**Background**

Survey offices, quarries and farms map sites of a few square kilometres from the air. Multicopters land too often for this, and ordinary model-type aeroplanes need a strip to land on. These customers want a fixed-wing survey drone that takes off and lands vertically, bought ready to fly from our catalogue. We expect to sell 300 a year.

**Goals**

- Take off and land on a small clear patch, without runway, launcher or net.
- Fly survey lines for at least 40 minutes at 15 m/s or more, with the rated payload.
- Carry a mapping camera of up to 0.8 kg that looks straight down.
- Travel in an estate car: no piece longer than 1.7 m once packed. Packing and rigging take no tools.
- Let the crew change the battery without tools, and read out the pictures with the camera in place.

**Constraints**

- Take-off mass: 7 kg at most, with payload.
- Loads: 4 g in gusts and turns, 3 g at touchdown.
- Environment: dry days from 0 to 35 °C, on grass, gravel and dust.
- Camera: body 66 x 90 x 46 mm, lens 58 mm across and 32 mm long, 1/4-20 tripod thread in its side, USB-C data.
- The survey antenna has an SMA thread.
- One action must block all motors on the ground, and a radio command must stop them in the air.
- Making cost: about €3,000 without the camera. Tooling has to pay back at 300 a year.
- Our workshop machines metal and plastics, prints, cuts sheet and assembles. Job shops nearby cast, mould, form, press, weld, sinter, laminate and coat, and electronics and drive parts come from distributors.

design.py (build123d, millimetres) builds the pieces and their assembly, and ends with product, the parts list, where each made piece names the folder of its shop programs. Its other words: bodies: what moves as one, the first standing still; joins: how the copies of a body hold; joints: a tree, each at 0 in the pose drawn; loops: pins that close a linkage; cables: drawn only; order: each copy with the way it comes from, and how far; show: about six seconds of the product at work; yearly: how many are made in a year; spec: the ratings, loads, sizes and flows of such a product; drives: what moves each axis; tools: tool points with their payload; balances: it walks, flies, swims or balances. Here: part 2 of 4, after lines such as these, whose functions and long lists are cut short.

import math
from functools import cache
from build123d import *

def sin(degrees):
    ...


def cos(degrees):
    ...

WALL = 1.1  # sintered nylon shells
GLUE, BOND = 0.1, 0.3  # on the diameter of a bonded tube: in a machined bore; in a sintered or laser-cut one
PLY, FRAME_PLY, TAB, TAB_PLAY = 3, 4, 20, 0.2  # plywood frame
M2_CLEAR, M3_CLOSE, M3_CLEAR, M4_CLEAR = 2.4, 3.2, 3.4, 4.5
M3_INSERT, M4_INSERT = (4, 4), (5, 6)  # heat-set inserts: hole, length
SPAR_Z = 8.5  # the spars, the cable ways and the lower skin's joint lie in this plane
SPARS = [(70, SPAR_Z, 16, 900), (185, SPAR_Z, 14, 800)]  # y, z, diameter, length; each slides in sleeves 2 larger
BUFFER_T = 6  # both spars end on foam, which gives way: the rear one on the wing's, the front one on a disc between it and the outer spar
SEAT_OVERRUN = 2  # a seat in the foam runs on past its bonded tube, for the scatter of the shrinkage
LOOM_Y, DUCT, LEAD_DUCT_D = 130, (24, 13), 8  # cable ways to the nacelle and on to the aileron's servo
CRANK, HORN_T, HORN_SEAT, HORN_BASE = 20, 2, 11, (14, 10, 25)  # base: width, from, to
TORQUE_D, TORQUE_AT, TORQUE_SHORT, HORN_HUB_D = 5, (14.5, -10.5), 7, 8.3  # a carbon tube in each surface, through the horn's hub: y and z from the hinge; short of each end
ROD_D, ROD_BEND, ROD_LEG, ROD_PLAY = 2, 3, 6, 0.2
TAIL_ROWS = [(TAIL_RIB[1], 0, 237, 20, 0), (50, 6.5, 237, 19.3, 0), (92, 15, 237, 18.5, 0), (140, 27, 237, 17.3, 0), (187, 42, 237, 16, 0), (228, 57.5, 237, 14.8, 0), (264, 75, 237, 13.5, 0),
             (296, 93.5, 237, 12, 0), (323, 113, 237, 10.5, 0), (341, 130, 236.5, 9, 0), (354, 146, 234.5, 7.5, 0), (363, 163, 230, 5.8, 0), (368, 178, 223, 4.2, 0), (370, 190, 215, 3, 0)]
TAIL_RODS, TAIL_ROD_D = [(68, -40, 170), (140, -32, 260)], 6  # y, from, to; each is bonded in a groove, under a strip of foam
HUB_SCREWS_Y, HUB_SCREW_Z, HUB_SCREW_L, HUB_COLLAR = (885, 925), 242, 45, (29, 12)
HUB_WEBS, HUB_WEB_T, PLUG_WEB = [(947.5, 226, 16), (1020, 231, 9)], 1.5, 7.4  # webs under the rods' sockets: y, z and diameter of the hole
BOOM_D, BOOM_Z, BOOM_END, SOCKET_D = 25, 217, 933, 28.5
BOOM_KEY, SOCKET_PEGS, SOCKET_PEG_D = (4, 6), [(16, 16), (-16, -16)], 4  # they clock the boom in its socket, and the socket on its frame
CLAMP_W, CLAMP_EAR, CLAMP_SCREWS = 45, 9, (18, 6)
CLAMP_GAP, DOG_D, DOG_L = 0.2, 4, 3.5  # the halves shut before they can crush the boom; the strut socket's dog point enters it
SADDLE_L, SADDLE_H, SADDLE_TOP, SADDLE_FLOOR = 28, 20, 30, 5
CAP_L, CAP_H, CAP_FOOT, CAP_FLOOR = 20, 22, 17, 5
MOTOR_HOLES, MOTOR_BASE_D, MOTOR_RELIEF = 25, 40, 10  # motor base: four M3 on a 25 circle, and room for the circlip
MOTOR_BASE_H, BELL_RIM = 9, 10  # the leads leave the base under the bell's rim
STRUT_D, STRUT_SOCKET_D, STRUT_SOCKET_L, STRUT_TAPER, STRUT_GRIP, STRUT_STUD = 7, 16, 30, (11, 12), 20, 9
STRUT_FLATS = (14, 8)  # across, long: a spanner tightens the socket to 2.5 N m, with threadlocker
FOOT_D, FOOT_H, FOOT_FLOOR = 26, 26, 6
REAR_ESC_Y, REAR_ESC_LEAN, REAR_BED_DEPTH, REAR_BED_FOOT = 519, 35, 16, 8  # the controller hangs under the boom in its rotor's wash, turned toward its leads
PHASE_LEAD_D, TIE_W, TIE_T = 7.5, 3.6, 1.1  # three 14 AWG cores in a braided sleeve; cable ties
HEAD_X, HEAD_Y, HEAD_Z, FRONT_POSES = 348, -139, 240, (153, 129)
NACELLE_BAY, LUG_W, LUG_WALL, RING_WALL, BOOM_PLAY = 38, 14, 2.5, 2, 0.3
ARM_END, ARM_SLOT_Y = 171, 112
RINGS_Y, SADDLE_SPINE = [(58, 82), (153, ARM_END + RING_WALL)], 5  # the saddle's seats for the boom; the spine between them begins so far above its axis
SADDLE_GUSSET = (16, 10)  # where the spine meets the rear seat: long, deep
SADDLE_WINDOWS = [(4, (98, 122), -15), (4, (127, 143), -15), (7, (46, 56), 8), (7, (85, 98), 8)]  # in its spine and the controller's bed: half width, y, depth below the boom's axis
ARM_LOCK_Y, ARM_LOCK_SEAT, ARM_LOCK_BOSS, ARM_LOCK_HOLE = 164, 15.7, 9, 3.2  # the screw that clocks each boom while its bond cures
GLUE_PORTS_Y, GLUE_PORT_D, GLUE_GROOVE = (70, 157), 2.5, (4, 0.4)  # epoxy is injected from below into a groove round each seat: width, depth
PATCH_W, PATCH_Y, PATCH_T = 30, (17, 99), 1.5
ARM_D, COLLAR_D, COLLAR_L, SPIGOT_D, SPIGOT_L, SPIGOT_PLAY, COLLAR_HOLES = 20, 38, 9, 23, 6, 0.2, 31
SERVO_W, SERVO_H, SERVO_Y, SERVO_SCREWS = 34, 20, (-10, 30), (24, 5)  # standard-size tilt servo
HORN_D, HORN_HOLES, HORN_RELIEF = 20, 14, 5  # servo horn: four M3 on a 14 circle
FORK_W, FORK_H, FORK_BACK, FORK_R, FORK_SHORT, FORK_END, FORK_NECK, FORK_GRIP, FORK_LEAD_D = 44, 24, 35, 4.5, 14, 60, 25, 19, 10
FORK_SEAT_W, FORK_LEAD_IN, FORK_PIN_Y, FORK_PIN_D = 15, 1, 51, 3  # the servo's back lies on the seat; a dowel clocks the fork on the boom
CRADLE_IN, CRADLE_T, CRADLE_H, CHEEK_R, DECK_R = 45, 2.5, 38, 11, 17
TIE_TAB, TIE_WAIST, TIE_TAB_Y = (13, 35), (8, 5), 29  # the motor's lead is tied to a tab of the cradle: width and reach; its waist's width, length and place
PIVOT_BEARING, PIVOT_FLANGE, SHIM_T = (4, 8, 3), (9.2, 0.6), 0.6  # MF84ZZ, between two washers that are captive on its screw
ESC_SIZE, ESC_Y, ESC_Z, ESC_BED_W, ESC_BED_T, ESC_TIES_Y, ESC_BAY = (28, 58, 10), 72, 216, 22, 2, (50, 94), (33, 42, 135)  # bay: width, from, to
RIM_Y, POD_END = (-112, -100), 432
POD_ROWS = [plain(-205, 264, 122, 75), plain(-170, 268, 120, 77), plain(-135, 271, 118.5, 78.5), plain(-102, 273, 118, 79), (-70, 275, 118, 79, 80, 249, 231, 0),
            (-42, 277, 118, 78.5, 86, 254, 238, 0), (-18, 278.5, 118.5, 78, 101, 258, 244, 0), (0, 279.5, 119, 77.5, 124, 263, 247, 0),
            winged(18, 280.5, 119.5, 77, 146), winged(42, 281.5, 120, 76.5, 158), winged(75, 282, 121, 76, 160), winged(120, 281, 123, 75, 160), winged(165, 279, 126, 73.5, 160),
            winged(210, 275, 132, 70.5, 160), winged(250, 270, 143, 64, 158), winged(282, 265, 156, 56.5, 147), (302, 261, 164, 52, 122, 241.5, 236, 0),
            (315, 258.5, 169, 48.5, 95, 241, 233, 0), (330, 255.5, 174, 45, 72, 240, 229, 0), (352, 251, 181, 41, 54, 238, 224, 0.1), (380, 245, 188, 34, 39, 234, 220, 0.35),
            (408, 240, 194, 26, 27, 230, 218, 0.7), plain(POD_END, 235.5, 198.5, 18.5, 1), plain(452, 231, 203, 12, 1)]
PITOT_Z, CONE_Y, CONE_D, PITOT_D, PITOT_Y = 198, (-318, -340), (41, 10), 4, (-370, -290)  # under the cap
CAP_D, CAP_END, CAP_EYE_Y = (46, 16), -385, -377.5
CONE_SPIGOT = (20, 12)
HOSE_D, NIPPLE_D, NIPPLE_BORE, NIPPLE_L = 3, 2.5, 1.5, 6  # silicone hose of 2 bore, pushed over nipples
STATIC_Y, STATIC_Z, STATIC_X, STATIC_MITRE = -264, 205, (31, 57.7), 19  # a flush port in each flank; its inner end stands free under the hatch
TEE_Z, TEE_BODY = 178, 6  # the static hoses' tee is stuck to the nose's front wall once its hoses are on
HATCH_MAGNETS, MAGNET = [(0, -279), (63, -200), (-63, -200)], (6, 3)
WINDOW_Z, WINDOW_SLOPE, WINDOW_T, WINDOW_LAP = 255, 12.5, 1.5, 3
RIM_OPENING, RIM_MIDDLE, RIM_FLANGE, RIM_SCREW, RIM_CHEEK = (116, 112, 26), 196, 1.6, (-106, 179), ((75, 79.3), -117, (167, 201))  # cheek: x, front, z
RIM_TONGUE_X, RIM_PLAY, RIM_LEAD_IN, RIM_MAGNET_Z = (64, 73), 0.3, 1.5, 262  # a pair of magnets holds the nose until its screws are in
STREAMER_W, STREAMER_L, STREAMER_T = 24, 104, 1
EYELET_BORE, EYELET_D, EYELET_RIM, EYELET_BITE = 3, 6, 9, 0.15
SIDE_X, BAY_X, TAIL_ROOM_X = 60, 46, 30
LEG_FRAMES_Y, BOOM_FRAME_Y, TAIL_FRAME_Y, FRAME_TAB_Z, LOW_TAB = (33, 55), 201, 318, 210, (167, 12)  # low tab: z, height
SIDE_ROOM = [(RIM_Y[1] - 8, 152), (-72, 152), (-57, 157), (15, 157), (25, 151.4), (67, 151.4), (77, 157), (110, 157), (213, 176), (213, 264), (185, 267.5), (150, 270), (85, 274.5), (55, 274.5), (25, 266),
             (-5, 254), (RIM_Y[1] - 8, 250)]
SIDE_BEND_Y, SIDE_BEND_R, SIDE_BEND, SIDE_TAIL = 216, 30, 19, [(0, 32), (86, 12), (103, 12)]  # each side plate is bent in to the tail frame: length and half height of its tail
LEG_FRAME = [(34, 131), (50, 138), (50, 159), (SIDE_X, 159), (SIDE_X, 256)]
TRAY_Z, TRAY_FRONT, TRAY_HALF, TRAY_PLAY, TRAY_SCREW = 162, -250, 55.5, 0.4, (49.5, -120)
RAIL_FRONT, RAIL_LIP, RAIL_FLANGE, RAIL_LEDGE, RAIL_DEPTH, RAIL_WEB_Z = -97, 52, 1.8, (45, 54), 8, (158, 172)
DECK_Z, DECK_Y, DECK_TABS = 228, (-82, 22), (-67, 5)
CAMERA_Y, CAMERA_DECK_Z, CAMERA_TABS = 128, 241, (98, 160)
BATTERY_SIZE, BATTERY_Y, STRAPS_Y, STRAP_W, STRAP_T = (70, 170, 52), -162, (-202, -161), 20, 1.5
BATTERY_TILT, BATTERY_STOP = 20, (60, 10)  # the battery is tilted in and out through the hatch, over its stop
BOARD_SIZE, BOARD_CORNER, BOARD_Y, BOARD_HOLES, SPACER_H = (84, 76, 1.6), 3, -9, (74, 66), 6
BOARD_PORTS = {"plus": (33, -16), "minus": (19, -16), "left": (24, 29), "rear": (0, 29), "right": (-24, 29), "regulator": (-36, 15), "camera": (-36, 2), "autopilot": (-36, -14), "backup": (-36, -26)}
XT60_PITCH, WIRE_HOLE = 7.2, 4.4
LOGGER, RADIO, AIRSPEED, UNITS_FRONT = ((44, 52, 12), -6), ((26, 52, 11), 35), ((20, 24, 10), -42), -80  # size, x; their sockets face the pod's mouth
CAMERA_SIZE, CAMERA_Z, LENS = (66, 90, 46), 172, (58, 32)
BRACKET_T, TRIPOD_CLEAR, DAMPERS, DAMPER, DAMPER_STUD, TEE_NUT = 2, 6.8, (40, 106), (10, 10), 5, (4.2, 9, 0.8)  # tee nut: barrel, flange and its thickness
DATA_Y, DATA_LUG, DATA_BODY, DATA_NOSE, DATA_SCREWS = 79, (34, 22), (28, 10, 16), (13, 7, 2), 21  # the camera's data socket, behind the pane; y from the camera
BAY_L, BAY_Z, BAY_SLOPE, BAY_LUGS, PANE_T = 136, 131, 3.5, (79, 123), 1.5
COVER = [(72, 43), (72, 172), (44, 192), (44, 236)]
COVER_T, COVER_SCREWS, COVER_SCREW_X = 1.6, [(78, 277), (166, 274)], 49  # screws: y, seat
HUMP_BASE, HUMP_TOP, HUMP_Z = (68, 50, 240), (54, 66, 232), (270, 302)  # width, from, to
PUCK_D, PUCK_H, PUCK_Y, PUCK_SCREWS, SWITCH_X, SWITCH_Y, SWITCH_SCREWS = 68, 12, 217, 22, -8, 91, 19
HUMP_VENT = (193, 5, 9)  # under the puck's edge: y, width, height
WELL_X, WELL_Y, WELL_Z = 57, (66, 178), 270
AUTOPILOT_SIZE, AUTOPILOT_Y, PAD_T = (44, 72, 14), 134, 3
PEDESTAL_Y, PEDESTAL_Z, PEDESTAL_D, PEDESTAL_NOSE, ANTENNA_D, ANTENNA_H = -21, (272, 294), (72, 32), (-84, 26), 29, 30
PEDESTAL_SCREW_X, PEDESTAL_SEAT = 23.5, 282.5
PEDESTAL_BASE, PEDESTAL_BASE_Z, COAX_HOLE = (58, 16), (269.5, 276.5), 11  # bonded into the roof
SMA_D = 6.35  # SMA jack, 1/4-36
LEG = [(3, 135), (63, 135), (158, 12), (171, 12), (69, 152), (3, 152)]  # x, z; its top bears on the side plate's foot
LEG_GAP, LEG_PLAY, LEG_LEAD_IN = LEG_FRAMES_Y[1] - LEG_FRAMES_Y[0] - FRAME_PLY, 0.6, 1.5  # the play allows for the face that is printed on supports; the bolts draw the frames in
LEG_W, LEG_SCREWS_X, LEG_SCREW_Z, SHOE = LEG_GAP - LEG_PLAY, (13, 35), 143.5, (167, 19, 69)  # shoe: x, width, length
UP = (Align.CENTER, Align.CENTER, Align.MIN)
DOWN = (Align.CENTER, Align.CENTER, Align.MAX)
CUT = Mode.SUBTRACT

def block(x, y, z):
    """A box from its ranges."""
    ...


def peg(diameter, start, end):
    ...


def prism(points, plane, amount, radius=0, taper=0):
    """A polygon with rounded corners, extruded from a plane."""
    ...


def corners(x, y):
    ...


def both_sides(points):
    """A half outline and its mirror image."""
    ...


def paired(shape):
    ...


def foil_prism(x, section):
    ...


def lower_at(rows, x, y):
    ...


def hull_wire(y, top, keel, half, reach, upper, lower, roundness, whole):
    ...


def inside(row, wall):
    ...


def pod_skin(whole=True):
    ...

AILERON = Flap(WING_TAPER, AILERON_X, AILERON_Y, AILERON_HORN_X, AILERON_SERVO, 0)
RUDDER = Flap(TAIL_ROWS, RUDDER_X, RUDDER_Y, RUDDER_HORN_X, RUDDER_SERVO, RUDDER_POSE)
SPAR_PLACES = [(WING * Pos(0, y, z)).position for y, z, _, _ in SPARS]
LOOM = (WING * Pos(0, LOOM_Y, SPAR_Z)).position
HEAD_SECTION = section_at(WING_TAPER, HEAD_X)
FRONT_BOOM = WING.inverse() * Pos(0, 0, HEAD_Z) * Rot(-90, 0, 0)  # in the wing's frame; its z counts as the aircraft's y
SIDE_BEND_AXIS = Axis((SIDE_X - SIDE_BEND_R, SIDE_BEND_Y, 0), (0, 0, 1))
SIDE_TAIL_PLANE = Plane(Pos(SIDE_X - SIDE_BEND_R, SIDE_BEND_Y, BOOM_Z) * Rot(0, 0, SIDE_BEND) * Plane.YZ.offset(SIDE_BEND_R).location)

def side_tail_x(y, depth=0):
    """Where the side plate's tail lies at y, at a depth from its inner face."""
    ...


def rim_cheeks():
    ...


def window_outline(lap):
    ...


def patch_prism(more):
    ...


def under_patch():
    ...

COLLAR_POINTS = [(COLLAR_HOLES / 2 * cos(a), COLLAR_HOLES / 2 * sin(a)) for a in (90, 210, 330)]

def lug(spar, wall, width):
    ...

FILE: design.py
def make_boom_saddle():
    """Two seats in which the front boom is bonded, with a shoulder at its end; a lug round each spar's sleeve, and a bed for the speed controller."""
    def along_boom(diameter, start, end):
        return FRONT_BOOM * peg(diameter, (0, 0, start), (0, 0, end))

    def under_boom(diameter, top):
        return FRONT_BOOM * peg(diameter, (0, top, ARM_LOCK_Y), (0, ARM_LOCK_SEAT, ARM_LOCK_Y))
    bore, bed = ARM_D + BOOM_PLAY, HEAD_Z - ESC_Z - ESC_SIZE[2]
    (front_y, *_), (rear_y, *_) = SPARS
    (_, front_end), (rear_start, _) = RINGS_Y
    opening = [(-SADDLE_SPINE, front_end), (20, front_end), (20, rear_start), (SADDLE_GUSSET[1] - SADDLE_SPINE, rear_start), (-SADDLE_SPINE, rear_start - SADDLE_GUSSET[0])]
    with BuildPart() as saddle:
        add(along_boom(bore + 2 * RING_WALL, RINGS_Y[0][0], RINGS_Y[1][1]))
        add(FRONT_BOOM * prism(opening, Plane.YZ.offset(-20), 40), mode=CUT)
        add(FRONT_BOOM * block((-ARM_D / 2, ARM_D / 2), (-bore / 2 - RING_WALL - 0.3, -SADDLE_SPINE), (front_y, RINGS_Y[1][1])))
        add([lug(spar, LUG_WALL, LUG_W) for spar in SPARS])
        add(block((-LUG_W / 2, LUG_W / 2), (front_y - 10, front_y + 10), (-9, SPAR_Z)))
        add(prism([(RINGS_Y[1][0] + 3, -5), (RINGS_Y[1][1], -5), (rear_y, 0), (rear_y, SPAR_Z - 0.5), (RINGS_Y[1][0] + 9, SPAR_Z - 0.5), (RINGS_Y[1][0] + 3, 3)], Plane.YZ.offset(-LUG_W / 2), LUG_W))
        add(FRONT_BOOM * block((-ESC_BED_W / 2, ESC_BED_W / 2), (bed - ESC_BED_T, bed), (ESC_Y - ESC_SIZE[1] / 2, ESC_Y + ESC_SIZE[1] / 2)))
        add([FRONT_BOOM * block((-6, 6), (5, bed), RINGS_Y[0]), under_boom(ARM_LOCK_BOSS, 0)])
        add([FRONT_BOOM * prism(corners((-half, half), along), Plane.XZ.offset(-start), -10, 3) for half, along, start in SADDLE_WINDOWS], mode=CUT)
        add([*(lug(spar, BOND / 2, 2 * LUG_W) for spar in SPARS), along_boom(bore, 0, ARM_END)], mode=CUT)
        add([FRONT_BOOM * Pos(0, 0, start) * Solid.make_cone(bore / 2 + 0.7, bore / 2, 0.7) for start, _ in RINGS_Y], mode=CUT)
        for y in GLUE_PORTS_Y:
            add([along_boom(bore + 2 * GLUE_GROOVE[1], y - GLUE_GROOVE[0] / 2, y + GLUE_GROOVE[0] / 2), FRONT_BOOM * peg(GLUE_PORT_D, (0, 0, y), (0, bed + 1, y))], mode=CUT)
        add([under_boom(M3_CLEAR, 0), under_boom(M3_INSERT[0], ARM_LOCK_SEAT - M3_INSERT[1])], mode=CUT)
    return saddle.part


def make_saddle_cap():
    """It lies flush in the wing's upper skin and closes the window over the saddle's front lug, to which it is bonded."""
    y = SPARS[0][0]
    over = Pos(0, 0, 0.2) * foil_prism((-30, 30), HEAD_SECTION)
    plate, post = (patch_prism(0) & over) - under_patch(), block((-3, 3), (y - 8, y + 8), (SPAR_Z, 40)) & Pos(0, 0, -PATCH_T / 2) * over
    with BuildPart() as cap:
        add([plate, post])
        add(lug(SPARS[0], LUG_WALL, LUG_W), mode=CUT)
    return cap.part


def rim_opening(y, less=0, taper=0):
    width, height, radius = RIM_OPENING
    return prism(corners((less - width / 2, width / 2 - less), (RIM_MIDDLE - height / 2 + less, RIM_MIDDLE + height / 2 - less)), Plane.XZ.offset(-y[0]), y[0] - y[1], radius - less, taper)


def at_rim_magnet(diameter, y):
    return peg(diameter, (0, y[0], RIM_MAGNET_Z), (0, y[1], RIM_MAGNET_Z))


RIM_SEAT_X, RIM_MAGNET_Y = RIM_TONGUE_X[1] + 3, RIM_Y[0] + RIM_FLANGE + MAGNET[1]


def make_pod_rim():
    y = (RIM_Y[0] + RIM_FLANGE, RIM_Y[1])
    screw_y, screw_z = RIM_SCREW
    blank = pod_skin() & block((-100, 100), y, (100, 300))
    room = Solid.extrude(Face(hull_wire(y[0] - 1, *inside(POD_ROWS[3], WALL + 0.5)[1:], True)), (0, y[1] - y[0] + 1 - WALL, 0))
    room = room - rim_opening((y[0] - 2, y[1]), -WALL) - rim_opening((y[0] - 1, y[0] + 3), -WALL - RIM_LEAD_IN - 1, 30) - at_rim_magnet(MAGNET[0] + 3, (RIM_MAGNET_Y, y[1]))
    room = room - paired(block((RIM_TONGUE_X[1], 90), (y[0] - 2, y[1]), (screw_z - 7, screw_z + 7)))
    opening, lead_in = rim_opening((y[0] - 1, y[1] + 1)), rim_opening((y[0], y[0] + 3), -RIM_LEAD_IN, 30)
    with BuildPart() as rim:
        add(blank)
        add([room, opening, lead_in, at_rim_magnet(MAGNET[0] + BOND, (y[0], RIM_MAGNET_Y + MAGNET[1]))], mode=CUT)
        add(paired(peg(M3_CLEAR, (RIM_TONGUE_X[1], screw_y, screw_z), (90, screw_y, screw_z))), mode=CUT)
        add(paired(peg(6.2, (RIM_SEAT_X, screw_y, screw_z), (90, screw_y, screw_z))), mode=CUT)
    return rim.part


def make_nose_rim():
    y = (RIM_Y[0], RIM_Y[0] + RIM_FLANGE)
    screw_y, screw_z = RIM_SCREW
    flange, cheeks = pod_skin() & block((-100, 100), y, (100, 300)), rim_cheeks()
    lip, opening = rim_opening((y[1], RIM_Y[1] - 2), RIM_PLAY), rim_opening((y[0] - 1, RIM_Y[1]), RIM_PLAY + WALL)
    tongue = block((RIM_TONGUE_X[0], RIM_TONGUE_X[1] - RIM_PLAY), (y[1], RIM_Y[1] - WALL - 0.4), (screw_z - 4.5, screw_z + 4.5))
    lip, tongue = (shape.chamfer(size, None, shape.edges().group_by(Axis.Y)[-1]) for shape, size in ((lip, 0.5), (tongue, RIM_LEAD_IN)))
    with BuildPart() as rim:
        add([flange, lip, *cheeks, *paired(tongue), at_rim_magnet(MAGNET[0] + 3, (y[1], RIM_MAGNET_Y))])
        add([opening, at_rim_magnet(MAGNET[0] + BOND, (y[1], RIM_MAGNET_Y))], mode=CUT)
        add(paired(peg(M3_INSERT[0], (RIM_TONGUE_X[0], screw_y, screw_z), (RIM_TONGUE_X[1], screw_y, screw_z))), mode=CUT)
    return rim.part


def make_nose_cone():
    length, (base, tip) = CONE_Y[0] - CONE_Y[1], (d / 2 for d in CONE_D)
    spigot, depth = CONE_SPIGOT[0] / 2, CONE_SPIGOT[1]
    bore = (PITOT_D + BOND) / 2
    with BuildPart() as cone:
        with BuildSketch(Plane.XZ):
            Polygon((spigot - 2, -depth), (spigot - 0.8, -depth), (spigot, 0.8 - depth), (spigot, 0), (base, 0), (base, 1), (tip, length), (bore, length), (bore, length - 16), (spigot - 2, length - 19), align=None)
        revolve()
    return cone.part


RING_D, RING_WIRE, CAP_EYE_D = 25, 1, 6
CAP_LINER, CAP_LINER_Z, CAP_WALL = (7, PITOT_D - 0.1, 10), 39, 1.7  # a rubber sleeve that grips the tube: outside, bore, length


def make_pitot_cap():
    """It covers cone and tube. The streamer's ring passes through its tip, so that it is pulled on its axis."""
    (base, tip), length, bore = (d / 2 for d in CAP_D), CONE_Y[0] - CAP_END, (CAP_LINER[0] + BOND) / 2
    depth, mouth = CAP_LINER_Z + CAP_LINER[2] - 4, CAP_LINER_Z - 4
    with BuildPart() as cap:
        Cone(base, tip, length, align=UP)
        fillet(cap.edges().sort_by(Axis.Z)[-1], 6)
        Cone(base - CAP_WALL, base - CAP_WALL - (base - tip) * depth / length, depth, align=UP, mode=CUT)
        with Locations((0, 0, mouth)):  # the liner's boss, with a funnel for the tube
            Cylinder(bore + 3.5, depth - mouth, align=UP)
            Cone(bore + 2.5, bore, 3, align=UP, mode=CUT)
        Cylinder(bore, CAP_LINER_Z + CAP_LINER[2], align=UP, mode=CUT)
        Cylinder(PITOT_D / 2 + 0.3, CONE_Y[0] - PITOT_Y[0] + 2, align=UP, mode=CUT)
        with Locations((0, 0, CONE_Y[0] - CAP_EYE_Y)):
            Cylinder(CAP_EYE_D / 2, 2 * base, rotation=(90, 0, 0), mode=CUT)
    return cap.part


def hump(less):
    rims = [Pos(0, (start + end) / 2, z - less * (z > HUMP_Z[0])) * Face(Wire.make_rect(width - 2 * less, end - start - 2 * less)) for (width, start, end), z in zip((HUMP_BASE, HUMP_TOP), HUMP_Z)]
    return Solid.make_loft([rim.fillet_2d(6 - less, rim.vertices()).outer_wire() for rim in rims], True)


COVER_POINTS = [(x, y, seat) for y, seat in COVER_SCREWS for x in (COVER_SCREW_X, -COVER_SCREW_X)]
COVER_BOSS_H = 6


def make_top_cover():
    plate = prism(both_sides(COVER), Plane.XY.offset(260), 40, 13) & Pos(0, 0, COVER_T) * pod_skin()
    outer, room = hump(0), hump(COVER_T)
    with BuildPart() as cover:
        add([plate, outer])
        add(pod_skin(), mode=CUT)
        add(room, mode=CUT)
        with Locations(*COVER_POINTS):
            Cylinder(4.2, COVER_BOSS_H - 1, align=UP)
            Cylinder(M3_CLEAR / 2, 20, mode=CUT)
            with Locations((0, 0, COVER_BOSS_H - 1)):
                Cylinder(3.1, 5, align=UP, mode=CUT)
        with BuildSketch(Plane.XY.offset(HUMP_Z[1])):
            with Locations((0, PUCK_Y)):
                with GridLocations(PUCK_SCREWS, 0, 2, 1):
                    Circle(M3_CLEAR / 2)
                with Locations((0, -14)):
                    Circle(4)
            with Locations((SWITCH_X, SWITCH_Y)):
                Rectangle(9, 4.6)
                with GridLocations(SWITCH_SCREWS, 0, 2, 1):
                    Circle(M2_CLEAR / 2)
        extrude(amount=-COVER_T, mode=CUT)
        with Locations((HUMP_TOP[0] / 2, HUMP_VENT[0], HUMP_Z[1] - COVER_T - 0.5)):
            Box(12, *HUMP_VENT[1:], align=DOWN, mode=CUT)
    return cover.part


def make_autopilot_tray():
    outline = corners((-WELL_X, WELL_X), WELL_Y)
    blank = prism(outline, Plane.XY.offset(WELL_Z), 30, 8) & Pos(0, 0, -0.5) * pod_skin()
    with BuildPart() as tray:
        add(blank)
        with BuildSketch(Plane.XY.offset(WELL_Z + WALL)):
            with Locations((0, sum(WELL_Y) / 2)):
                RectangleRounded(2 * (WELL_X - WALL), WELL_Y[1] - WELL_Y[0] - 2 * WALL, 8 - WALL)
        extrude(amount=30, mode=CUT)
        for x, y, seat in COVER_POINTS:
            with Locations((x, y, WELL_Z)):
                with Locations((math.copysign(1.5, x), 0, 0)):
                    Box(12, 9, seat - WELL_Z, align=UP)
                Cylinder(M3_INSERT[0] / 2, 30, mode=CUT)
        with BuildSketch(Plane.XY.offset(WELL_Z)):  # the looms' ways
            with Locations((38, LOOM.Y - 6), (-38, LOOM.Y - 6)):
                RectangleRounded(24, 60, 6)
        extrude(amount=WALL, mode=CUT)
    return tray.part


PEDESTAL_T = 2.5
PEDESTAL_REACH = 69  # its nose ends in a small step


def make_pedestal():
    def shape(less):
        (base, top), (nose_y, nose_d) = PEDESTAL_D, PEDESTAL_NOSE
        rims = []
        for z, big, small, reach in ((PEDESTAL_Z[0], base / 2, nose_d / 2, PEDESTAL_Y - nose_y), (PEDESTAL_Z[1], top / 2, top / 4, top / 2 - 5)):
            big, small = big - less, small - less
            lean = math.degrees(math.asin((big - small) / reach))
            a, b = Vector(big * cos(lean), PEDESTAL_Y - big * sin(lean), z), Vector(small * cos(lean), PEDESTAL_Y - reach - small * sin(lean), z)
            c, d = Vector(-b.X, b.Y, z), Vector(-a.X, a.Y, z)
            rims.append(Wire([Edge.make_line(a, b), Edge.make_three_point_arc(b, (0, PEDESTAL_Y - reach - small, z), c), Edge.make_line(c, d), Edge.make_three_point_arc(d, (0, PEDESTAL_Y + big, z), a)]))
        return Solid.make_loft(rims, True)
    outer, room = shape(0), Pos(0, 0, -PEDESTAL_T) * shape(0.5)
    with BuildPart() as pedestal:
        add(outer)
        add(pod_skin(), mode=CUT)
        add(room, mode=CUT)
        with Locations((0, PEDESTAL_Y, PEDESTAL_Z[1])):
            Cylinder(PEDESTAL_REACH, 60, mode=Mode.INTERSECT)
            Cylinder(SMA_D / 2 + 0.2, 10, mode=CUT)
        with Locations(*((x, PEDESTAL_Y, PEDESTAL_SEAT) for x in (PEDESTAL_SCREW_X, -PEDESTAL_SCREW_X))):
            Cylinder(4.2, PEDESTAL_SEAT - PEDESTAL_BASE_Z[1], align=DOWN)
            Cylinder(M3_CLEAR / 2, 20, mode=CUT)
            Cylinder(3.1, 15, align=UP, mode=CUT)
    return pedestal.part


def make_pedestal_base():
    with BuildPart() as base:
        with BuildSketch():
            RectangleRounded(*PEDESTAL_BASE, 1)
            Circle(COAX_HOLE / 2, mode=CUT)
            with GridLocations(2 * PEDESTAL_SCREW_X, 0, 2, 1):
                Circle(M3_INSERT[0] / 2, mode=CUT)
        extrude(amount=PEDESTAL_BASE_Z[1] - PEDESTAL_BASE_Z[0])
    return base.part


def make_front_leg():
    x, width, length = SHOE
    with BuildPart() as leg:
        with BuildSketch(Plane.XZ) as side:
            Polygon(*LEG, align=None)
            fillet(side.vertices().filter_by(lambda v: 50 < v.X < 80), 8)
            with Locations(*((screw_x, LEG_SCREW_Z) for screw_x in LEG_SCREWS_X)):
                Circle(M4_CLEAR / 2, mode=CUT)
        extrude(amount=LEG_W / 2, both=True)
        chamfer(leg.edges().group_by(Axis.X)[0], LEG_LEAD_IN)
        for z, middle, across, along in ((6, x, width - 2, length - 18), (30, x - 16, 12, LEG_W - 2)):
            with BuildSketch(Plane.XY.offset(z)):
                with Locations((middle, 0)):
                    RectangleRounded(across, along, 2)
        loft()
        with BuildSketch():
            with Locations((x, 0)):
                RectangleRounded(width, length, 4)
        extrude(amount=6)
        chamfer(leg.edges().group_by(Axis.Z)[0], 1.5)
    return leg.part


def make_rear_foot():
    bore = (STRUT_D + BOND) / 2
    with BuildPart() as foot:
        with BuildSketch(Plane.XZ) as side:
            Polygon((0, 0), (FOOT_D / 2 + 1, 0), (FOOT_D / 2, 7), (STRUT_D / 2 + 2, FOOT_H), (bore + 0.6, FOOT_H), (bore, FOOT_H - 0.6), (bore, FOOT_FLOOR), (0, FOOT_FLOOR), align=None)
            fillet(side.vertices().filter_by(lambda v: v.X > FOOT_D / 3), 2.5)
        revolve()
    return foot.part


def make_boom_plug():
    """Fills the tail boom under the hub's screws; the servo leads pass on both sides. It lies along z from the boom's end."""
    radius, length = (BOOM_D - 2 - BOND) / 2, BOOM_END - HUB_SCREWS_Y[0] + 6
    with BuildPart() as plug:
        with BuildSketch():
            Circle(radius)
            with GridLocations(PLUG_WEB + BOOM_D, 0, 2, 1):
                Rectangle(BOOM_D, 2 * radius - 5, mode=CUT)
            Rectangle(PLUG_WEB + 3.6, BOOM_D, mode=Mode.INTERSECT)
        extrude(amount=length)
        with BuildSketch(Plane.YZ):
            with Locations((0, BOOM_END - sum(HUB_SCREWS_Y) / 2)):
                RectangleRounded(2 * radius - 7, HUB_SCREWS_Y[1] - HUB_SCREWS_Y[0] - 12, 4)
        extrude(amount=BOOM_D, both=True, mode=CUT)
        add([peg(M3_CLEAR, (0, -BOOM_D, BOOM_END - y), (0, BOOM_D, BOOM_END - y)) for y in HUB_SCREWS_Y], mode=CUT)
    return plug.part


REAR_TIES_Y = [y - ESC_Y for y in ESC_TIES_Y]


def make_controller_bed():
    """Two feet on the tail boom, one under each tie, joined by rails; air passes between them. Its origin is on the boom's axis."""
    half, reach = ESC_BED_W / 2, REAR_TIES_Y[1] + REAR_BED_FOOT / 2
    with BuildPart() as bed:
        with BuildSketch(Plane.XY.offset(-REAR_BED_DEPTH)):
            Rectangle(ESC_BED_W, 2 * reach)
            RectangleRounded(ESC_BED_W - 6, 2 * (reach - REAR_BED_FOOT - 1), 3, mode=CUT)
        extrude(amount=ESC_BED_T)
        add([block((-half, half), (y - REAR_BED_FOOT / 2, y + REAR_BED_FOOT / 2), (-REAR_BED_DEPTH, -BOOM_D / 3)) for y in REAR_TIES_Y])
        add(peg(BOOM_D, (0, -reach, 0), (0, reach, 0)), mode=CUT)
    return bed.part


def make_boom_socket():
    length = TAIL_FRAME_Y + PLY - BOOM_FRAME_Y - FRAME_PLY
    with BuildPart() as socket:
        with BuildSketch():
            RectangleRounded(42, 42, 8)
        extrude(amount=3.5)
        Cylinder(SOCKET_D / 2, length, align=UP)
        for turn in range(0, 180, 45):
            with BuildSketch(Plane.XZ.rotated((0, 0, turn))):
                Polygon((-20, 2), (20, 2), (SOCKET_D / 2 - 1, 30), (1 - SOCKET_D / 2, 30), align=None)
            extrude(amount=1, both=True)
        Cylinder((BOOM_D + BOND) / 2, length, align=UP, mode=CUT)
        chamfer(socket.edges().group_by(Axis.Z)[-1].sort_by(SortBy.RADIUS)[0], 0.6)
        with BuildSketch(Plane.XZ.offset(1.2 - BOOM_D / 2)):
            Polygon(*both_sides([(BOOM_KEY[0] / 2, 0), (BOOM_KEY[0] / 2, BOOM_KEY[1] - 1.5), (0.8, BOOM_KEY[1])]), align=None)
        extrude(amount=2, dir=(0, 1, 0))
        with Locations(*SOCKET_PEGS):
            Cylinder(SOCKET_PEG_D / 2, FRAME_PLY - 0.5, align=DOWN)
        chamfer(socket.edges().group_by(Axis.Z)[0], 0.5)
    return socket.part


@cache
def make_left_tray_rail():
    """A groove for the tray's edge, and a ledge that reaches out of the pod for the tray's screw."""
    floor, roof, back = TRAY_Z, TRAY_Z + PLY + TRAY_PLAY, TRAY_HALF + TRAY_PLAY
    foot, top = RAIL_WEB_Z
    with BuildPart() as rail:
        with BuildSketch(Plane.XZ.offset(-LEG_FRAMES_Y[0])):
            Polygon((SIDE_X, foot), (SIDE_X, top), (back, top), (back, roof + RAIL_FLANGE), (RAIL_LIP, roof + RAIL_FLANGE), (RAIL_LIP, roof), (back, roof),
                    (back, floor), (RAIL_LIP, floor), (RAIL_LIP, floor - RAIL_FLANGE), (back, floor - RAIL_FLANGE), (back, foot), align=None)
        extrude(amount=LEG_FRAMES_Y[0] - RAIL_FRONT)
        chamfer(rail.edges().group_by(Axis.Y)[0].filter_by(Axis.X).filter_by_position(Axis.Z, roof - 0.1, roof + 0.1), 0.8)
        with BuildSketch(Plane.XY.offset(floor - RAIL_DEPTH)):
            Polygon((RAIL_LEDGE[0], TRAY_SCREW[1] - 5), (RAIL_LEDGE[1], TRAY_SCREW[1] - 5), (RAIL_LEDGE[1], RAIL_FRONT), (SIDE_X, RAIL_FRONT), (SIDE_X, RAIL_FRONT + 24), (RAIL_LIP, RAIL_FRONT + 24),
                    (RAIL_LEDGE[0], RAIL_FRONT + 6), align=None)
            with Locations(TRAY_SCREW):
                Circle(M3_INSERT[0] / 2, mode=CUT)
        extrude(amount=RAIL_DEPTH, dir=(0, 0, 1))
        with BuildSketch(Plane.XZ.offset(-RIM_Y[1] - 1)):  # relief for the rims' round corners
            with Locations((RAIL_LEDGE[1], floor - RAIL_DEPTH)):
                RegularPolygon(2.5, 4)
        extrude(amount=RIM_Y[1] - TRAY_SCREW[1] + 8, mode=CUT)
    return rail.part


def make_right_tray_rail():
    return mirror(make_left_tray_rail(), Plane.YZ)


BAY = Pos(0, CAMERA_Y, BAY_Z) * Rot(BAY_SLOPE, 0, 0)


def make_bay_frame():
    """It takes the belly pane, and on a lug behind that the camera's data socket."""
    with BuildPart() as frame:
        with BuildSketch():
            RectangleRounded(2 * BAY_X + 1, BAY_L, 6)
            with Locations((0, DATA_Y - 3)):
                RectangleRounded(DATA_LUG[0], DATA_LUG[1] + 6, 3)
            RectangleRounded(2 * BAY_X - 4, BAY_L - 5, 4, mode=CUT)
            with GridLocations(*BAY_LUGS, 2, 2):
                RectangleRounded(9, 9, 3)
                Circle(M3_INSERT[0] / 2, mode=CUT)
        extrude(amount=6)
        with Locations((0, DATA_Y, DATA_NOSE[2])):
            Box(DATA_BODY[0] + 1, DATA_LUG[1] - 5, 10, align=UP, mode=CUT)
            Box(DATA_NOSE[0] + 0.6, DATA_NOSE[1] + 0.6, 10, mode=CUT)
            with GridLocations(DATA_SCREWS, 0, 2, 1):
                Cylinder(M3_CLEAR / 2, 10, mode=CUT)
    return frame.part


def make_control_horn():
    """Its hub is bonded on the torque tube, which spreads the rod's force along the foam."""
    width, start, end = HORN_BASE
    with BuildPart() as horn:
        add(block((-width / 2, width / 2), (start, end), (-HORN_SEAT - 2.5, -HORN_SEAT)))
        with BuildSketch(Plane.YZ):
            Polygon((start, -HORN_SEAT - 2), (start - 3, -CRANK + 3), (0, -CRANK + 3), (0, -CRANK - 3), (start, -CRANK - 3), (end - 1, -HORN_SEAT - 2), align=None)
            with Locations((0, -CRANK)):
                Circle(3)
                Circle((ROD_D + ROD_PLAY) / 2, mode=CUT)
        extrude(amount=HORN_T / 2, both=True)
        with Locations(Pos(0, *TORQUE_AT) * Rot(0, 90, 0)):
            Cylinder(HORN_HUB_D / 2, width)
            Cylinder((TORQUE_D + BOND) / 2, width, mode=CUT)
    return horn.part


def side_flat():
    """The side plate up to its bend."""
    with BuildSketch() as outline:
        Polygon(*((max(y, RIM_Y[1] + 1), z) for y, z in SIDE_ROOM), align=None)
        offset(amount=-0.6, kind=Kind.INTERSECTION)
        fillet(outline.vertices(), 4)
        with Locations((SIDE_BEND_Y, BOOM_Z)):
            Rectangle(10, 2 * SIDE_TAIL[0][1], align=(Align.MAX, Align.CENTER))
        for at, (_, _, d, _) in zip(SPAR_PLACES, SPARS):
            with Locations((at.Y, at.Z)):
                Circle((d + 2 + BOND) / 2, mode=CUT)
        with Locations((LOOM.Y, LOOM.Z - 1)):
            RectangleRounded(DUCT[0] + 2, 17, 5, mode=CUT)
        with Locations(*((y, z + PLY / 2) for z, tabs in ((DECK_Z, DECK_TABS), (CAMERA_DECK_Z, CAMERA_TABS)) for y in tabs)):
            Rectangle(TAB + TAB_PLAY, PLY + TAB_PLAY, mode=CUT)
        with Locations(*((y + FRAME_PLY / 2, FRAME_TAB_Z) for y in (*LEG_FRAMES_Y, BOOM_FRAME_Y))):
            Rectangle(FRAME_PLY + TAB_PLAY, 2 * TAB + TAB_PLAY, mode=CUT)
        with Locations(*((y + FRAME_PLY / 2, LOW_TAB[0]) for y in LEG_FRAMES_Y)):
            Rectangle(FRAME_PLY + TAB_PLAY, LOW_TAB[1] + TAB_PLAY, mode=CUT)
        for y, z, length, height in ((-35, 196, 106, 46), (80, 202, 22, 56), (174, 209, 32, 48), (124, 179, 46, 22)):
            with Locations((y, z)):
                RectangleRounded(length, height, 8, mode=CUT)
    return outline.sketch

def side_tail():
    with BuildSketch() as outline:
        Polygon(*((along, -half) for along, half in SIDE_TAIL), *SIDE_TAIL[::-1], align=None)
    return outline.sketch


@cache
def make_left_side_plate():
    flat, tail = Plane.YZ.offset(SIDE_X) * side_flat(), SIDE_TAIL_PLANE * side_tail()
    with BuildPart() as plate:
        extrude(flat, amount=PLY, dir=(1, 0, 0))
        revolve(plate.faces().sort_by(Axis.Y)[-1], SIDE_BEND_AXIS, SIDE_BEND)
        extrude(tail, amount=PLY, dir=SIDE_TAIL_PLANE.z_dir)
    return plate.part


def make_right_side_plate():
    return mirror(make_left_side_plate(), Plane.YZ)


def tabs(places, width=TAB):
    with BuildSketch() as sketch:
        with Locations(*((0, at) for at in places)):
            Rectangle(2 * (SIDE_X + PLY), width)
    return sketch.sketch


def make_leg_frame():
    """One stands before the legs and one behind."""
    ears = [tabs([FRAME_TAB_Z], 2 * TAB), tabs([LOW_TAB[0]], LOW_TAB[1])]
    with BuildPart() as frame:
        with BuildSketch() as outline:
            Polygon(*both_sides(LEG_FRAME), align=None)
            fillet(outline.vertices(), 2)
            add(ears)
            with Locations((0, 210)):
                RectangleRounded(100, 76, 12, mode=CUT)
            with Locations(*((way * x, LEG_SCREW_Z) for x in LEG_SCREWS_X for way in (1, -1))):
                Circle(M4_CLEAR / 2, mode=CUT)
        extrude(amount=FRAME_PLY)
    return frame.part


def make_boom_frame():
    ears = tabs([FRAME_TAB_Z], 2 * TAB)
    with BuildPart() as frame:
        with BuildSketch() as outline:
            Polygon(*corners((-SIDE_X, SIDE_X), (178, 258)), align=None)
            fillet(outline.vertices(), 3)
            add(ears)
            with Locations((0, BOOM_Z)):
                Circle(BOOM_D / 2 - 1.5, mode=CUT)
                with Locations(*((x, -z) for x, z in SOCKET_PEGS)):
                    Circle((SOCKET_PEG_D + TAB_PLAY) / 2, mode=CUT)
                with GridLocations(84, 0, 2, 1):
                    RectangleRounded(16, 50, 7, mode=CUT)
        extrude(amount=FRAME_PLY)
    return frame.part


def make_tail_frame():
    with BuildPart() as frame:
        with BuildSketch():
            RectangleRounded(2 * TAIL_ROOM_X - 1, 48, 5)
            Circle((SOCKET_D + BOND) / 2, mode=CUT)
            with GridLocations(2 * side_tail_x(TAIL_FRAME_Y + FRAME_PLY) + 10, 0, 2, 1):  # notches for the side plates' tails
                Rectangle(10, 2 * SIDE_TAIL[-1][1] + TAB_PLAY, mode=CUT)
        extrude(amount=FRAME_PLY)
    return frame.part


def make_battery_tray():
    """It slides out forward with the power board."""
    with BuildPart() as tray:
        with BuildSketch() as outline:
            Polygon(*both_sides([(28, TRAY_FRONT), (43, TRAY_FRONT + 26), (TRAY_HALF, TRAY_SCREW[1] - 20), (TRAY_HALF, LEG_FRAMES_Y[0] - 0.5)]), align=None)
            fillet(outline.vertices(), 3)
            with Locations((0, TRAY_SCREW[1])):
                with GridLocations(2 * TRAY_SCREW[0], 0, 2, 1):
                    Circle(M3_CLEAR / 2, mode=CUT)
            with Locations(*((way * (BATTERY_SIZE[0] / 2 + STRAP_T / 2), y) for y in STRAPS_Y for way in (1, -1))):
                Rectangle(2 * STRAP_T, STRAP_W + 0.4, mode=CUT)
            with Locations((0, BOARD_Y)):
                with GridLocations(*BOARD_HOLES, 2, 2):
                    Circle(M3_CLEAR / 2, mode=CUT)
                RectangleRounded(50, 50, 10, mode=CUT)
            with Locations((0, TRAY_SCREW[1] + 5)):
                RectangleRounded(44, 44, 10, mode=CUT)
        extrude(amount=PLY)
    return tray.part


def make_battery_stop():
    with BuildPart() as stop:
        with BuildSketch():
            RectangleRounded(*BATTERY_STOP, 2)
        extrude(amount=FRAME_PLY)
    return stop.part


def make_radio_deck():
    ears = tabs(DECK_TABS)
    with BuildPart() as deck:
        with BuildSketch():
            with Locations((0, sum(DECK_Y) / 2)):
                RectangleRounded(2 * SIDE_X, DECK_Y[1] - DECK_Y[0], 3)
            add(ears)
            with Locations((SIDE_X, sum(DECK_TABS) / 2), (-SIDE_X, sum(DECK_TABS) / 2)):
                RectangleRounded(20, 40, 4, mode=CUT)
        extrude(amount=PLY)
    return deck.part


def make_camera_deck():
    ears = tabs(CAMERA_TABS)
    with BuildPart() as deck:
        with BuildSketch():
            with Locations((0, CAMERA_Y)):
                RectangleRounded(56, DAMPERS[1] + 16, 6)
                RectangleRounded(2 * SIDE_X, 88, 3)
                add(ears.moved(Location((0, -CAMERA_Y))))
                with GridLocations(*DAMPERS, 2, 2):
                    Circle(TEE_NUT[0] / 2, mode=CUT)
                with GridLocations(2 * SIDE_X, 0, 2, 1):
                    RectangleRounded(64, 39, 6, mode=CUT)
                RectangleRounded(30, 70, 10, mode=CUT)
        extrude(amount=PLY)
    return deck.part


BRACKET_Z = CAMERA_DECK_Z - DAMPER[1]
TRIPOD_Z = CAMERA_Z + CAMERA_SIZE[2] / 2
BRACKET_LEG = (44, BRACKET_Z - TRIPOD_Z + 12)


def bracket_plate():
    with BuildSketch() as plate:
        RectangleRounded(DAMPERS[0] + 12, DAMPERS[1] + 12, 5)
        RectangleRounded(30, 88, 10, mode=CUT)
        with GridLocations(*DAMPERS, 2, 2):
            Circle(M3_CLEAR / 2, mode=CUT)
    return plate.sketch


def make_camera_bracket():
    """Its origin is the middle of its upper face."""
    inner, root, plate = CAMERA_SIZE[0] / 2, DAMPERS[0] / 2, bracket_plate()
    with BuildPart() as bracket:
        with BuildSketch(Plane.XZ) as side:
            Polygon((root, 0), (inner + BRACKET_T, 0), (inner + BRACKET_T, -BRACKET_LEG[1]), (inner, -BRACKET_LEG[1]), (inner, -BRACKET_T), (root, -BRACKET_T), align=None)
            fillet(side.vertices().filter_by(lambda v: v.X == inner and v.Y == -BRACKET_T), BRACKET_T)
            fillet(side.vertices().filter_by(lambda v: v.X > inner and v.Y == 0), 2 * BRACKET_T)
        extrude(amount=BRACKET_LEG[0] / 2, both=True)
        extrude(plate, amount=-BRACKET_T)
        add(peg(TRIPOD_CLEAR, (inner - 1, 0, TRIPOD_Z - BRACKET_Z), (inner + 5, 0, TRIPOD_Z - BRACKET_Z)), mode=CUT)  # tripod screw, 1/4-20
    return bracket.part


def make_belly_pane():
    with BuildPart() as pane:
        with BuildSketch():
            RectangleRounded(2 * BAY_X, BAY_L - 1, 6)
            with GridLocations(*BAY_LUGS, 2, 2):
                Circle(M3_CLEAR / 2, mode=CUT)
        extrude(amount=PANE_T)
    return pane.part


def make_hatch_window():
    outline = window_outline(WINDOW_LAP)
    with BuildPart() as window:
        extrude(outline, amount=WINDOW_T, dir=(0, 0, 1))
    return window.part


def make_autopilot_pad():
    with BuildPart() as pad:
        with BuildSketch():
            RectangleRounded(*AUTOPILOT_SIZE[:2], 4)
        extrude(amount=PAD_T)
    return pad.part


def make_spar_buffer():
    with BuildPart() as buffer:
        Cylinder(SPARS[0][2] / 2, BUFFER_T, align=UP)
    return buffer.part


def spar_strip(y, end):
    """Closes a tail spar's groove, flush with the underside. Its x and y are the panel's x and z."""
    stations = [*(row[0] for row in TAIL_ROWS[::2] if row[0] < end - 20), end + SEAT_OVERRUN / 2]
    with BuildPart() as strip:
        with BuildSketch():
            Polygon(*((x, lower_at(TAIL_ROWS, x, y)) for x in stations), (stations[-1], -TAIL_ROD_D / 2), (stations[0], -TAIL_ROD_D / 2), align=None)
        extrude(amount=TAIL_ROD_D / 2, both=True)
    return strip.part


def make_front_spar_strip():
    return spar_strip(*TAIL_RODS[0][::2])


def make_rear_spar_strip():
    return spar_strip(*TAIL_RODS[1][::2])


def make_streamer():
    """Its origin is its eye; it hangs along -y."""
    with BuildPart() as streamer:
        with BuildSketch() as outline:
            Polygon(*both_sides([(STREAMER_W / 2, -STREAMER_L), (STREAMER_W / 2, -40), (5.5, 6)]), align=None)
            fillet(outline.vertices(), 2)
            Circle(EYELET_D / 2, mode=CUT)
        extrude(amount=STREAMER_T)
    return streamer.part


def make_power_board():
    with BuildPart() as board:
        with BuildSketch():
            RectangleRounded(*BOARD_SIZE[:2], BOARD_CORNER)
            with GridLocations(*BOARD_HOLES, 2, 2):
                Circle(1.6, mode=CUT)
            with Locations(BOARD_PORTS["plus"], BOARD_PORTS["minus"]):
                Circle(WIRE_HOLE / 2, mode=CUT)
        extrude(amount=BOARD_SIZE[2])
    return board.part


# ---------------------------------------------------------------- aluminium and wire
FORK_GAP = SERVO_W + 0.1


def fork_plan():
    outer, inner, neck, seat = FORK_W / 2, FORK_GAP / 2, FORK_NECK / 2, FORK_SEAT_W / 2
    with BuildSketch() as plan:
        Polygon((-outer, -FORK_H / 2), (-inner, -FORK_H / 2), (-inner, FORK_BACK), (-seat, FORK_BACK), (-seat, SERVO_Y[1]), (seat, SERVO_Y[1]), (seat, FORK_BACK), (inner, FORK_BACK),
                (inner, FORK_SHORT), (outer, FORK_SHORT), (outer, FORK_BACK + 3), (neck, FORK_BACK + 11), (neck, FORK_END), (-neck, FORK_END), (-neck, FORK_BACK + 11), (-outer, FORK_BACK + 3), align=None)
        chamfer(plan.vertices().filter_by(lambda v: abs(v.X) < outer - 1 and v.Y <= FORK_SHORT), FORK_LEAD_IN)
        fillet(plan.vertices().filter_by(lambda v: FORK_BACK <= v.Y < FORK_END), FORK_R)
    return plan.sketch


def make_tilt_housing():
    """A fork round the servo. Its origin is on the tilt axis; the long arm carries the pivot screw."""
    plan = fork_plan()
    with BuildPart() as fork:
        extrude(plan, amount=FORK_H / 2, both=True)
        with BuildSketch(Plane.YZ):
            Rectangle(FORK_H, FORK_H + 2, align=(Align.MAX, Align.CENTER))
            Circle(FORK_H / 2, mode=CUT)
            Circle(2)  # M4
            with Locations(*((SERVO_SCREWS[0], z) for z in (SERVO_SCREWS[1], -SERVO_SCREWS[1]))):
                Circle(M3_CLOSE / 2)
        extrude(amount=FORK_W / 2, both=True, mode=CUT)
        with Locations(Plane.XZ.offset(-FORK_END)):
            Cylinder((ARM_D + GLUE) / 2, FORK_GRIP, align=UP, mode=CUT)
            Cone((ARM_D + GLUE) / 2 + 0.5, (ARM_D + GLUE) / 2, 0.5, align=UP, mode=CUT)
            Cylinder(FORK_LEAD_D / 2, FORK_END - SERVO_Y[1] + 1, align=UP, mode=CUT)  # the servo lead's way
        with Locations((0, FORK_PIN_Y, 0)):
            Cylinder(FORK_PIN_D / 2, FORK_H, mode=CUT)
    return fork.part


def cradle_deck():
    """The motor's seat, and behind it the tab for its lead."""
    with BuildSketch() as deck:
        Circle(DECK_R)
        RectangleRounded(*TIE_TAB, 2, align=(Align.CENTER, Align.MIN))
        with Locations(*((way * (TIE_WAIST[0] + TIE_TAB[0]) / 2, TIE_TAB_Y) for way in (1, -1))):
            RectangleRounded(TIE_TAB[0], TIE_WAIST[1], 0.5, mode=CUT)
    return deck.sketch


def make_motor_cradle():
    """A bent stirrup. Its origin is on the tilt axis; the cheek at +x is screwed to the horn."""
    inner, outer, deck = CRADLE_IN / 2, CRADLE_IN / 2 + CRADLE_T, Pos(0, 0, CRADLE_H) * cradle_deck()
    with BuildPart() as cradle:
        with BuildSketch(Plane.XZ) as front:
            Polygon(*both_sides([(0, CRADLE_H - CRADLE_T), (inner, CRADLE_H - CRADLE_T), (inner, 0), (outer, 0), (outer, CRADLE_H), (0, CRADLE_H)]), align=None)
            fillet(front.vertices().filter_by(lambda v: v.X and v.Y == CRADLE_H - CRADLE_T), CRADLE_T)
            fillet(front.vertices().filter_by(lambda v: v.X and v.Y == CRADLE_H), 2 * CRADLE_T)
        extrude(amount=CHEEK_R, both=True)
        add(paired(peg(2 * CHEEK_R, (inner, 0, 0), (outer, 0, 0))))
        extrude(deck, amount=CRADLE_T, dir=(0, 0, -1))
        with Locations((0, 0, CRADLE_H)):
            Cylinder(MOTOR_RELIEF / 2, CRADLE_T, align=DOWN, mode=CUT)
            with PolarLocations(MOTOR_HOLES / 2, 4, 45):
                Cylinder(M3_CLEAR / 2, CRADLE_T, align=DOWN, mode=CUT)
        with BuildSketch(Plane.YZ.offset(inner)):
            Circle(HORN_RELIEF / 2)
            with PolarLocations(HORN_HOLES / 2, 4, 45):
                Circle(M3_CLOSE / 2)
        extrude(amount=CRADLE_T, mode=CUT)
        add(peg(PIVOT_BEARING[1], (-inner, 0, 0), (-outer, 0, 0)), mode=CUT)
    return cradle.part


def make_boom_collar():
    """Its origin is on the face that meets the nacelle; z points forward."""
    bore, spigot = (ARM_D + GLUE) / 2, (SPIGOT_D - SPIGOT_PLAY) / 2
    with BuildPart() as collar:
        with BuildSketch(Plane.XZ):
            Polygon((bore, -SPIGOT_L), (spigot - 0.5, -SPIGOT_L), (spigot, 0.5 - SPIGOT_L), (spigot, 0), (COLLAR_D / 2, 0), (COLLAR_D / 2, COLLAR_L - 1), (COLLAR_D / 2 - 1, COLLAR_L),
                    (bore + 0.5, COLLAR_L), (bore, COLLAR_L - 0.5), align=None)
        revolve()
        with Locations(*COLLAR_POINTS):
            Cylinder(M3_CLEAR / 2, COLLAR_L, align=UP, mode=CUT)
    return collar.part


def clamp_half(height, top, length):
    """Its origin is on the boom's axis; it lies toward +z."""
    with BuildPart() as half:
        with BuildSketch(Plane.XZ):
            Polygon(*both_sides([(CLAMP_W / 2, CLAMP_GAP / 2), (CLAMP_W / 2, CLAMP_EAR), (top / 2, height)]), align=None)
            Circle(BOOM_D / 2, mode=CUT)
        extrude(amount=length / 2, both=True)
    return half.part


CLAMP_POINTS = [(way * CLAMP_SCREWS[0], side * CLAMP_SCREWS[1]) for way in (1, -1) for side in (1, -1)]
COUNTERBORE = 6.5


def make_rear_motor_saddle():
    blank = clamp_half(SADDLE_H, SADDLE_TOP, SADDLE_L)
    with BuildPart() as saddle:
        add(blank)
        with PolarLocations(MOTOR_HOLES / 2, 4, 45):
            Cylinder(M3_CLEAR / 2, SADDLE_H, align=UP, mode=CUT)
            Cylinder(COUNTERBORE / 2, SADDLE_H - SADDLE_FLOOR, align=UP, mode=CUT)
        Cylinder(MOTOR_RELIEF / 2, SADDLE_H, align=UP, mode=CUT)
        with Locations(*CLAMP_POINTS):
            Cylinder(1.5, SADDLE_H, align=UP, mode=CUT)  # M3
    return saddle.part


def make_rear_clamp_cap():
    blank = clamp_half(CAP_H, CAP_FOOT, CAP_L)
    with BuildPart() as cap:
        add(blank)
        Cylinder(3, CAP_H, align=UP, mode=CUT)  # M6
        with Locations(*CLAMP_POINTS):
            Cylinder(M3_CLEAR / 2, CAP_H, align=UP, mode=CUT)
            with Locations((0, 0, CLAMP_GAP / 2 + CAP_FLOOR)):
                Cylinder(COUNTERBORE / 2, CAP_H, align=UP, mode=CUT)
    return cap.part


STUD_RELIEF = (4.4, 2)


def make_strut_socket():
    """Its origin is on the shoulder; the M6 stud points up."""
    bore, neck, relief = (STRUT_D + GLUE) / 2, STUD_RELIEF[0] / 2, STUD_RELIEF[1]
    dog, tip = DOG_D / 2, STRUT_STUD + DOG_L
    with BuildPart() as socket:
        with BuildSketch(Plane.XZ):
            Polygon((0, tip), (dog - 0.5, tip), (dog, tip - 0.5), (dog, STRUT_STUD), (2.2, STRUT_STUD), (3, STRUT_STUD - 0.8), (3, relief), (neck, relief), (neck, 0),
                    (STRUT_SOCKET_D / 2, 0), (STRUT_SOCKET_D / 2, STRUT_TAPER[1] - STRUT_SOCKET_L),
                    (STRUT_TAPER[0] / 2, -STRUT_SOCKET_L), (bore + 0.4, -STRUT_SOCKET_L), (bore, 0.4 - STRUT_SOCKET_L), (bore, STRUT_GRIP - STRUT_SOCKET_L), (0, STRUT_GRIP - STRUT_SOCKET_L), align=None)
        revolve()
        add(paired(block((STRUT_FLATS[0] / 2, STRUT_SOCKET_D), (-STRUT_SOCKET_D, STRUT_SOCKET_D), (-STRUT_FLATS[1], 0))), mode=CUT)
    return socket.part


def tube(outer, inner, length):
    with BuildPart() as part:
        with BuildSketch():
            Circle(outer / 2)
            Circle(inner / 2, mode=CUT)
        extrude(amount=length)
    return part.part


def make_static_port():
    """A tube along x from its inner end, cut off flush with the nose."""
    length, slope = STATIC_X[1] - STATIC_X[0], math.tan(math.radians(STATIC_MITRE))
    with BuildPart() as port:
        with BuildSketch(Plane.YZ):
            Circle(NIPPLE_D / 2)
            Circle(NIPPLE_BORE / 2, mode=CUT)
        extrude(amount=length + NIPPLE_D)
        split(bisect_by=Plane((length, 0, 0), z_dir=(-1, slope, 0)))
    return port.part


STRUT_L = BOOM_Z - CAP_H - STRUT_SOCKET_L + STRUT_GRIP - FOOT_FLOOR


def make_rear_strut():
    with BuildPart() as strut:
        Cylinder(STRUT_D / 2, STRUT_L, align=UP)
    return strut.part


ROD_X = HORN_T / 2 + ROD_PLAY + ROD_BEND
ROD_END = ROD_X - ROD_BEND - ROD_LEG


def pushrod(length):
    with BuildPart() as rod:
        with BuildLine():
            FilletPolyline((ROD_END, 0), (ROD_X, 0), (ROD_X, length), (ROD_END, length), radius=ROD_BEND)
        with BuildSketch(Plane.YZ.offset(ROD_END)):
            Circle(ROD_D / 2)
        sweep()
    return rod.part


def make_aileron_pushrod():
    return pushrod(AILERON.rod_length)


def make_rudder_pushrod():
    return pushrod(RUDDER.rod_length)


# ---------------------------------------------------------------- bought parts
HEADS = {"ISO4762": {3: (5.5, 3), 4: (7, 4), 6.35: (9.5, 4)}, "ISO7380": {3: (5.7, 1.65), 4: (7.6, 2.2)}, "ISO7045": {2: (4, 1.6)}}


def make_screw(kind, d, length):
    width, height = HEADS[kind][d]
    with BuildPart() as screw:
        with BuildSketch(Plane.XZ):
            with BuildLine():
                shoulder = (width / 2, height - 0.3 if kind == "ISO4762" else 0.15 * height)
                crown = (width / 2 - 0.3 if kind == "ISO4762" else 0.4 * d, height)
                Polyline(crown, (0, height), (0, -length), (0.38 * d, -length), (d / 2, 0.12 * d - length), (d / 2, 0), (width / 2, 0), shoulder)
                RadiusArc(shoulder, crown, -0.7 * width)
            make_face()
        revolve()
        with BuildSketch(Plane.XY.offset(height)):
            RegularPolygon(d / 3, 6, major_radius=False)
        extrude(amount=-0.55 * height, mode=CUT)
    return screw.part


def make_nut(d, flats, height, collar):
    with BuildPart() as nut:
        with BuildSketch():
            RegularPolygon(flats / 2, 6, major_radius=False)
        extrude(amount=height)
        Cylinder(0.46 * flats, collar, align=UP)
        Cylinder(d / 2, collar, align=UP, mode=CUT)
    return nut.part


def make_insert(d, sizes):
    with BuildPart() as insert:
        Cylinder(sizes[0] / 2, sizes[1], align=DOWN)
        Cylinder(d / 2, sizes[1], align=DOWN, mode=CUT)
    return insert.part


def make_thumb_screw(length):
    with BuildPart() as screw:
        Cylinder(2, length, align=DOWN)
        Cylinder(4, 6, align=UP)
        with Locations((0, 0, 6)):
            Cylinder(8, 3.5, align=UP)
        chamfer(screw.edges().sort_by(Axis.Z)[0], 0.5)
    return screw.part


def make_unit(size, radius=2):
    """A cased electronic unit."""
    with BuildPart() as unit:
        with BuildSketch():
            RectangleRounded(size[0], size[1], radius)
        extrude(amount=size[2])
        chamfer(unit.edges().group_by(Axis.Z)[-1], radius / 3)
    return unit.part


def make_pin(diameter, length, bore=0):
    """A dowel or a spar, with a lead-in at both ends."""
    with BuildPart() as pin:
        Cylinder(diameter / 2, length, align=UP)
        chamfer(pin.edges().filter_by(GeomType.CIRCLE), 0.5 if bore else 0.3)
        if bore:
            Cylinder(bore / 2, length, align=UP, mode=CUT)
    return pin.part


def make_torque_tube(flap):
    return tube(TORQUE_D, TORQUE_D - 1, flap.tube_length)


def make_cable_tie(inner):
    """Drawn tight round an outline; its head lies below."""
    with BuildPart() as tie:
        with BuildSketch(Plane.XZ):
            add(inner)
            offset(amount=TIE_T)
            with Locations((0, inner.bounding_box().min.Y - 2)):
                Rectangle(5, 4)
            add(inner, mode=CUT)
        extrude(amount=TIE_W / 2, both=True)
    return tie.part


def make_controller_tie():
    with BuildSketch() as inner:
        Polygon(*both_sides([(ESC_SIZE[0] / 2, 0), (ESC_SIZE[0] / 2, ESC_SIZE[2]), (ESC_BED_W / 2, ESC_SIZE[2] + ESC_BED_T)]), align=None)
    return make_cable_tie(inner.sketch)


def tie_round(diameter, half, top, bottom):
    """Round a circle and a rectangle that lies below it."""
    radius = diameter / 2
    lean = math.degrees(math.acos(radius / math.hypot(half, top)) - math.atan2(top, half))
    with BuildSketch() as inner:
        Circle(radius)
        Polygon(*both_sides([(half, -bottom), (half, -top), (radius * cos(lean), radius * sin(lean))]), align=None)
    return make_cable_tie(inner.sketch)


def make_cradle_tie():
    """Round the motor's lead and the waist of the cradle's tab."""
    return tie_round(PHASE_LEAD_D, TIE_WAIST[0] / 2, PHASE_LEAD_D / 2, PHASE_LEAD_D / 2 + CRADLE_T)


def make_boom_tie():
    """Round the tail boom and the rear speed controller."""
    return tie_round(BOOM_D, ESC_SIZE[0] / 2, REAR_BED_DEPTH, REAR_BED_DEPTH + ESC_SIZE[2])


def make_lead_tie():
    """Round the boom collar and the motor's lead."""
    big, small = COLLAR_D / 2, PHASE_LEAD_D / 2
    lean = math.degrees(math.asin((big - small) / (big + small)))
    upper, lower = (big * cos(lean), -big * sin(lean)), (small * cos(lean), -big - small - small * sin(lean))
    with BuildSketch() as inner:
        Circle(big)
        Polygon(*both_sides([lower, upper]), align=None)
        with Locations((0, -big - small)):
            Circle(small)
    return make_cable_tie(inner.sketch)


def make_tee_nut():
    barrel, flange, thick = TEE_NUT
    with BuildPart() as nut:
        Cylinder(flange / 2, thick, align=UP)
        Cylinder(barrel / 2, PLY - 0.2, align=DOWN)
        Cylinder(1.5, 2 * PLY, mode=CUT)
    return nut.part


TEE_REACH, SENSOR_NIPPLES = TEE_BODY / 2 + NIPPLE_L, (1, -4)


def make_hose_tee():
    with BuildPart() as tee:
        Box(TEE_BODY, TEE_BODY, TEE_BODY)
        for diameter, mode in ((NIPPLE_D, Mode.ADD), (NIPPLE_BORE, CUT)):
            add([peg(diameter, (-TEE_REACH, 0, 0), (TEE_REACH, 0, 0)), peg(diameter, (0, 0, 0), (0, TEE_REACH, 0))], mode=mode)
    return tee.part


def make_airspeed_sensor():
    """Its two nipples point forward."""
    size, front = AIRSPEED[0], -AIRSPEED[0][1] / 2
    case = make_unit(size)
    with BuildPart() as sensor:
        add(case)
        for diameter, mode in ((NIPPLE_D, Mode.ADD), (NIPPLE_BORE, CUT)):
            add([peg(diameter, (x, front - NIPPLE_L, size[2] / 2), (x, front, size[2] / 2)) for x in SENSOR_NIPPLES], mode=mode)
    return sensor.part


def make_magnet():
    with BuildPart() as magnet:
        Cylinder(MAGNET[0] / 2, MAGNET[1], align=UP)
    return magnet.part


def motor_stator(core_d, core_z, shaft_d):
    """Base, bearing tube and wound core."""
    with BuildPart() as stator:
        Cylinder(MOTOR_BASE_D / 2, MOTOR_BASE_H, align=UP)
        Cylinder(7, core_z[1] + 2, align=UP)
        with BuildSketch(Plane.XY.offset(core_z[0])):
            Circle(core_d / 2)
            with PolarLocations(core_d / 2, 12):
                Rectangle(14, 1.5, mode=CUT)
        extrude(amount=core_z[1] - core_z[0])
        Cylinder(shaft_d / 2 + 0.03, 60, align=UP, mode=CUT)
        with PolarLocations(MOTOR_HOLES / 2, 4, 45):
            Cylinder(1.5, 7, align=UP, mode=CUT)
    return stator.part


def make_front_stator():
    return motor_stator(35, (17, 37), 5)


def make_rear_stator():
    return motor_stator(41, (11, 23), 4)
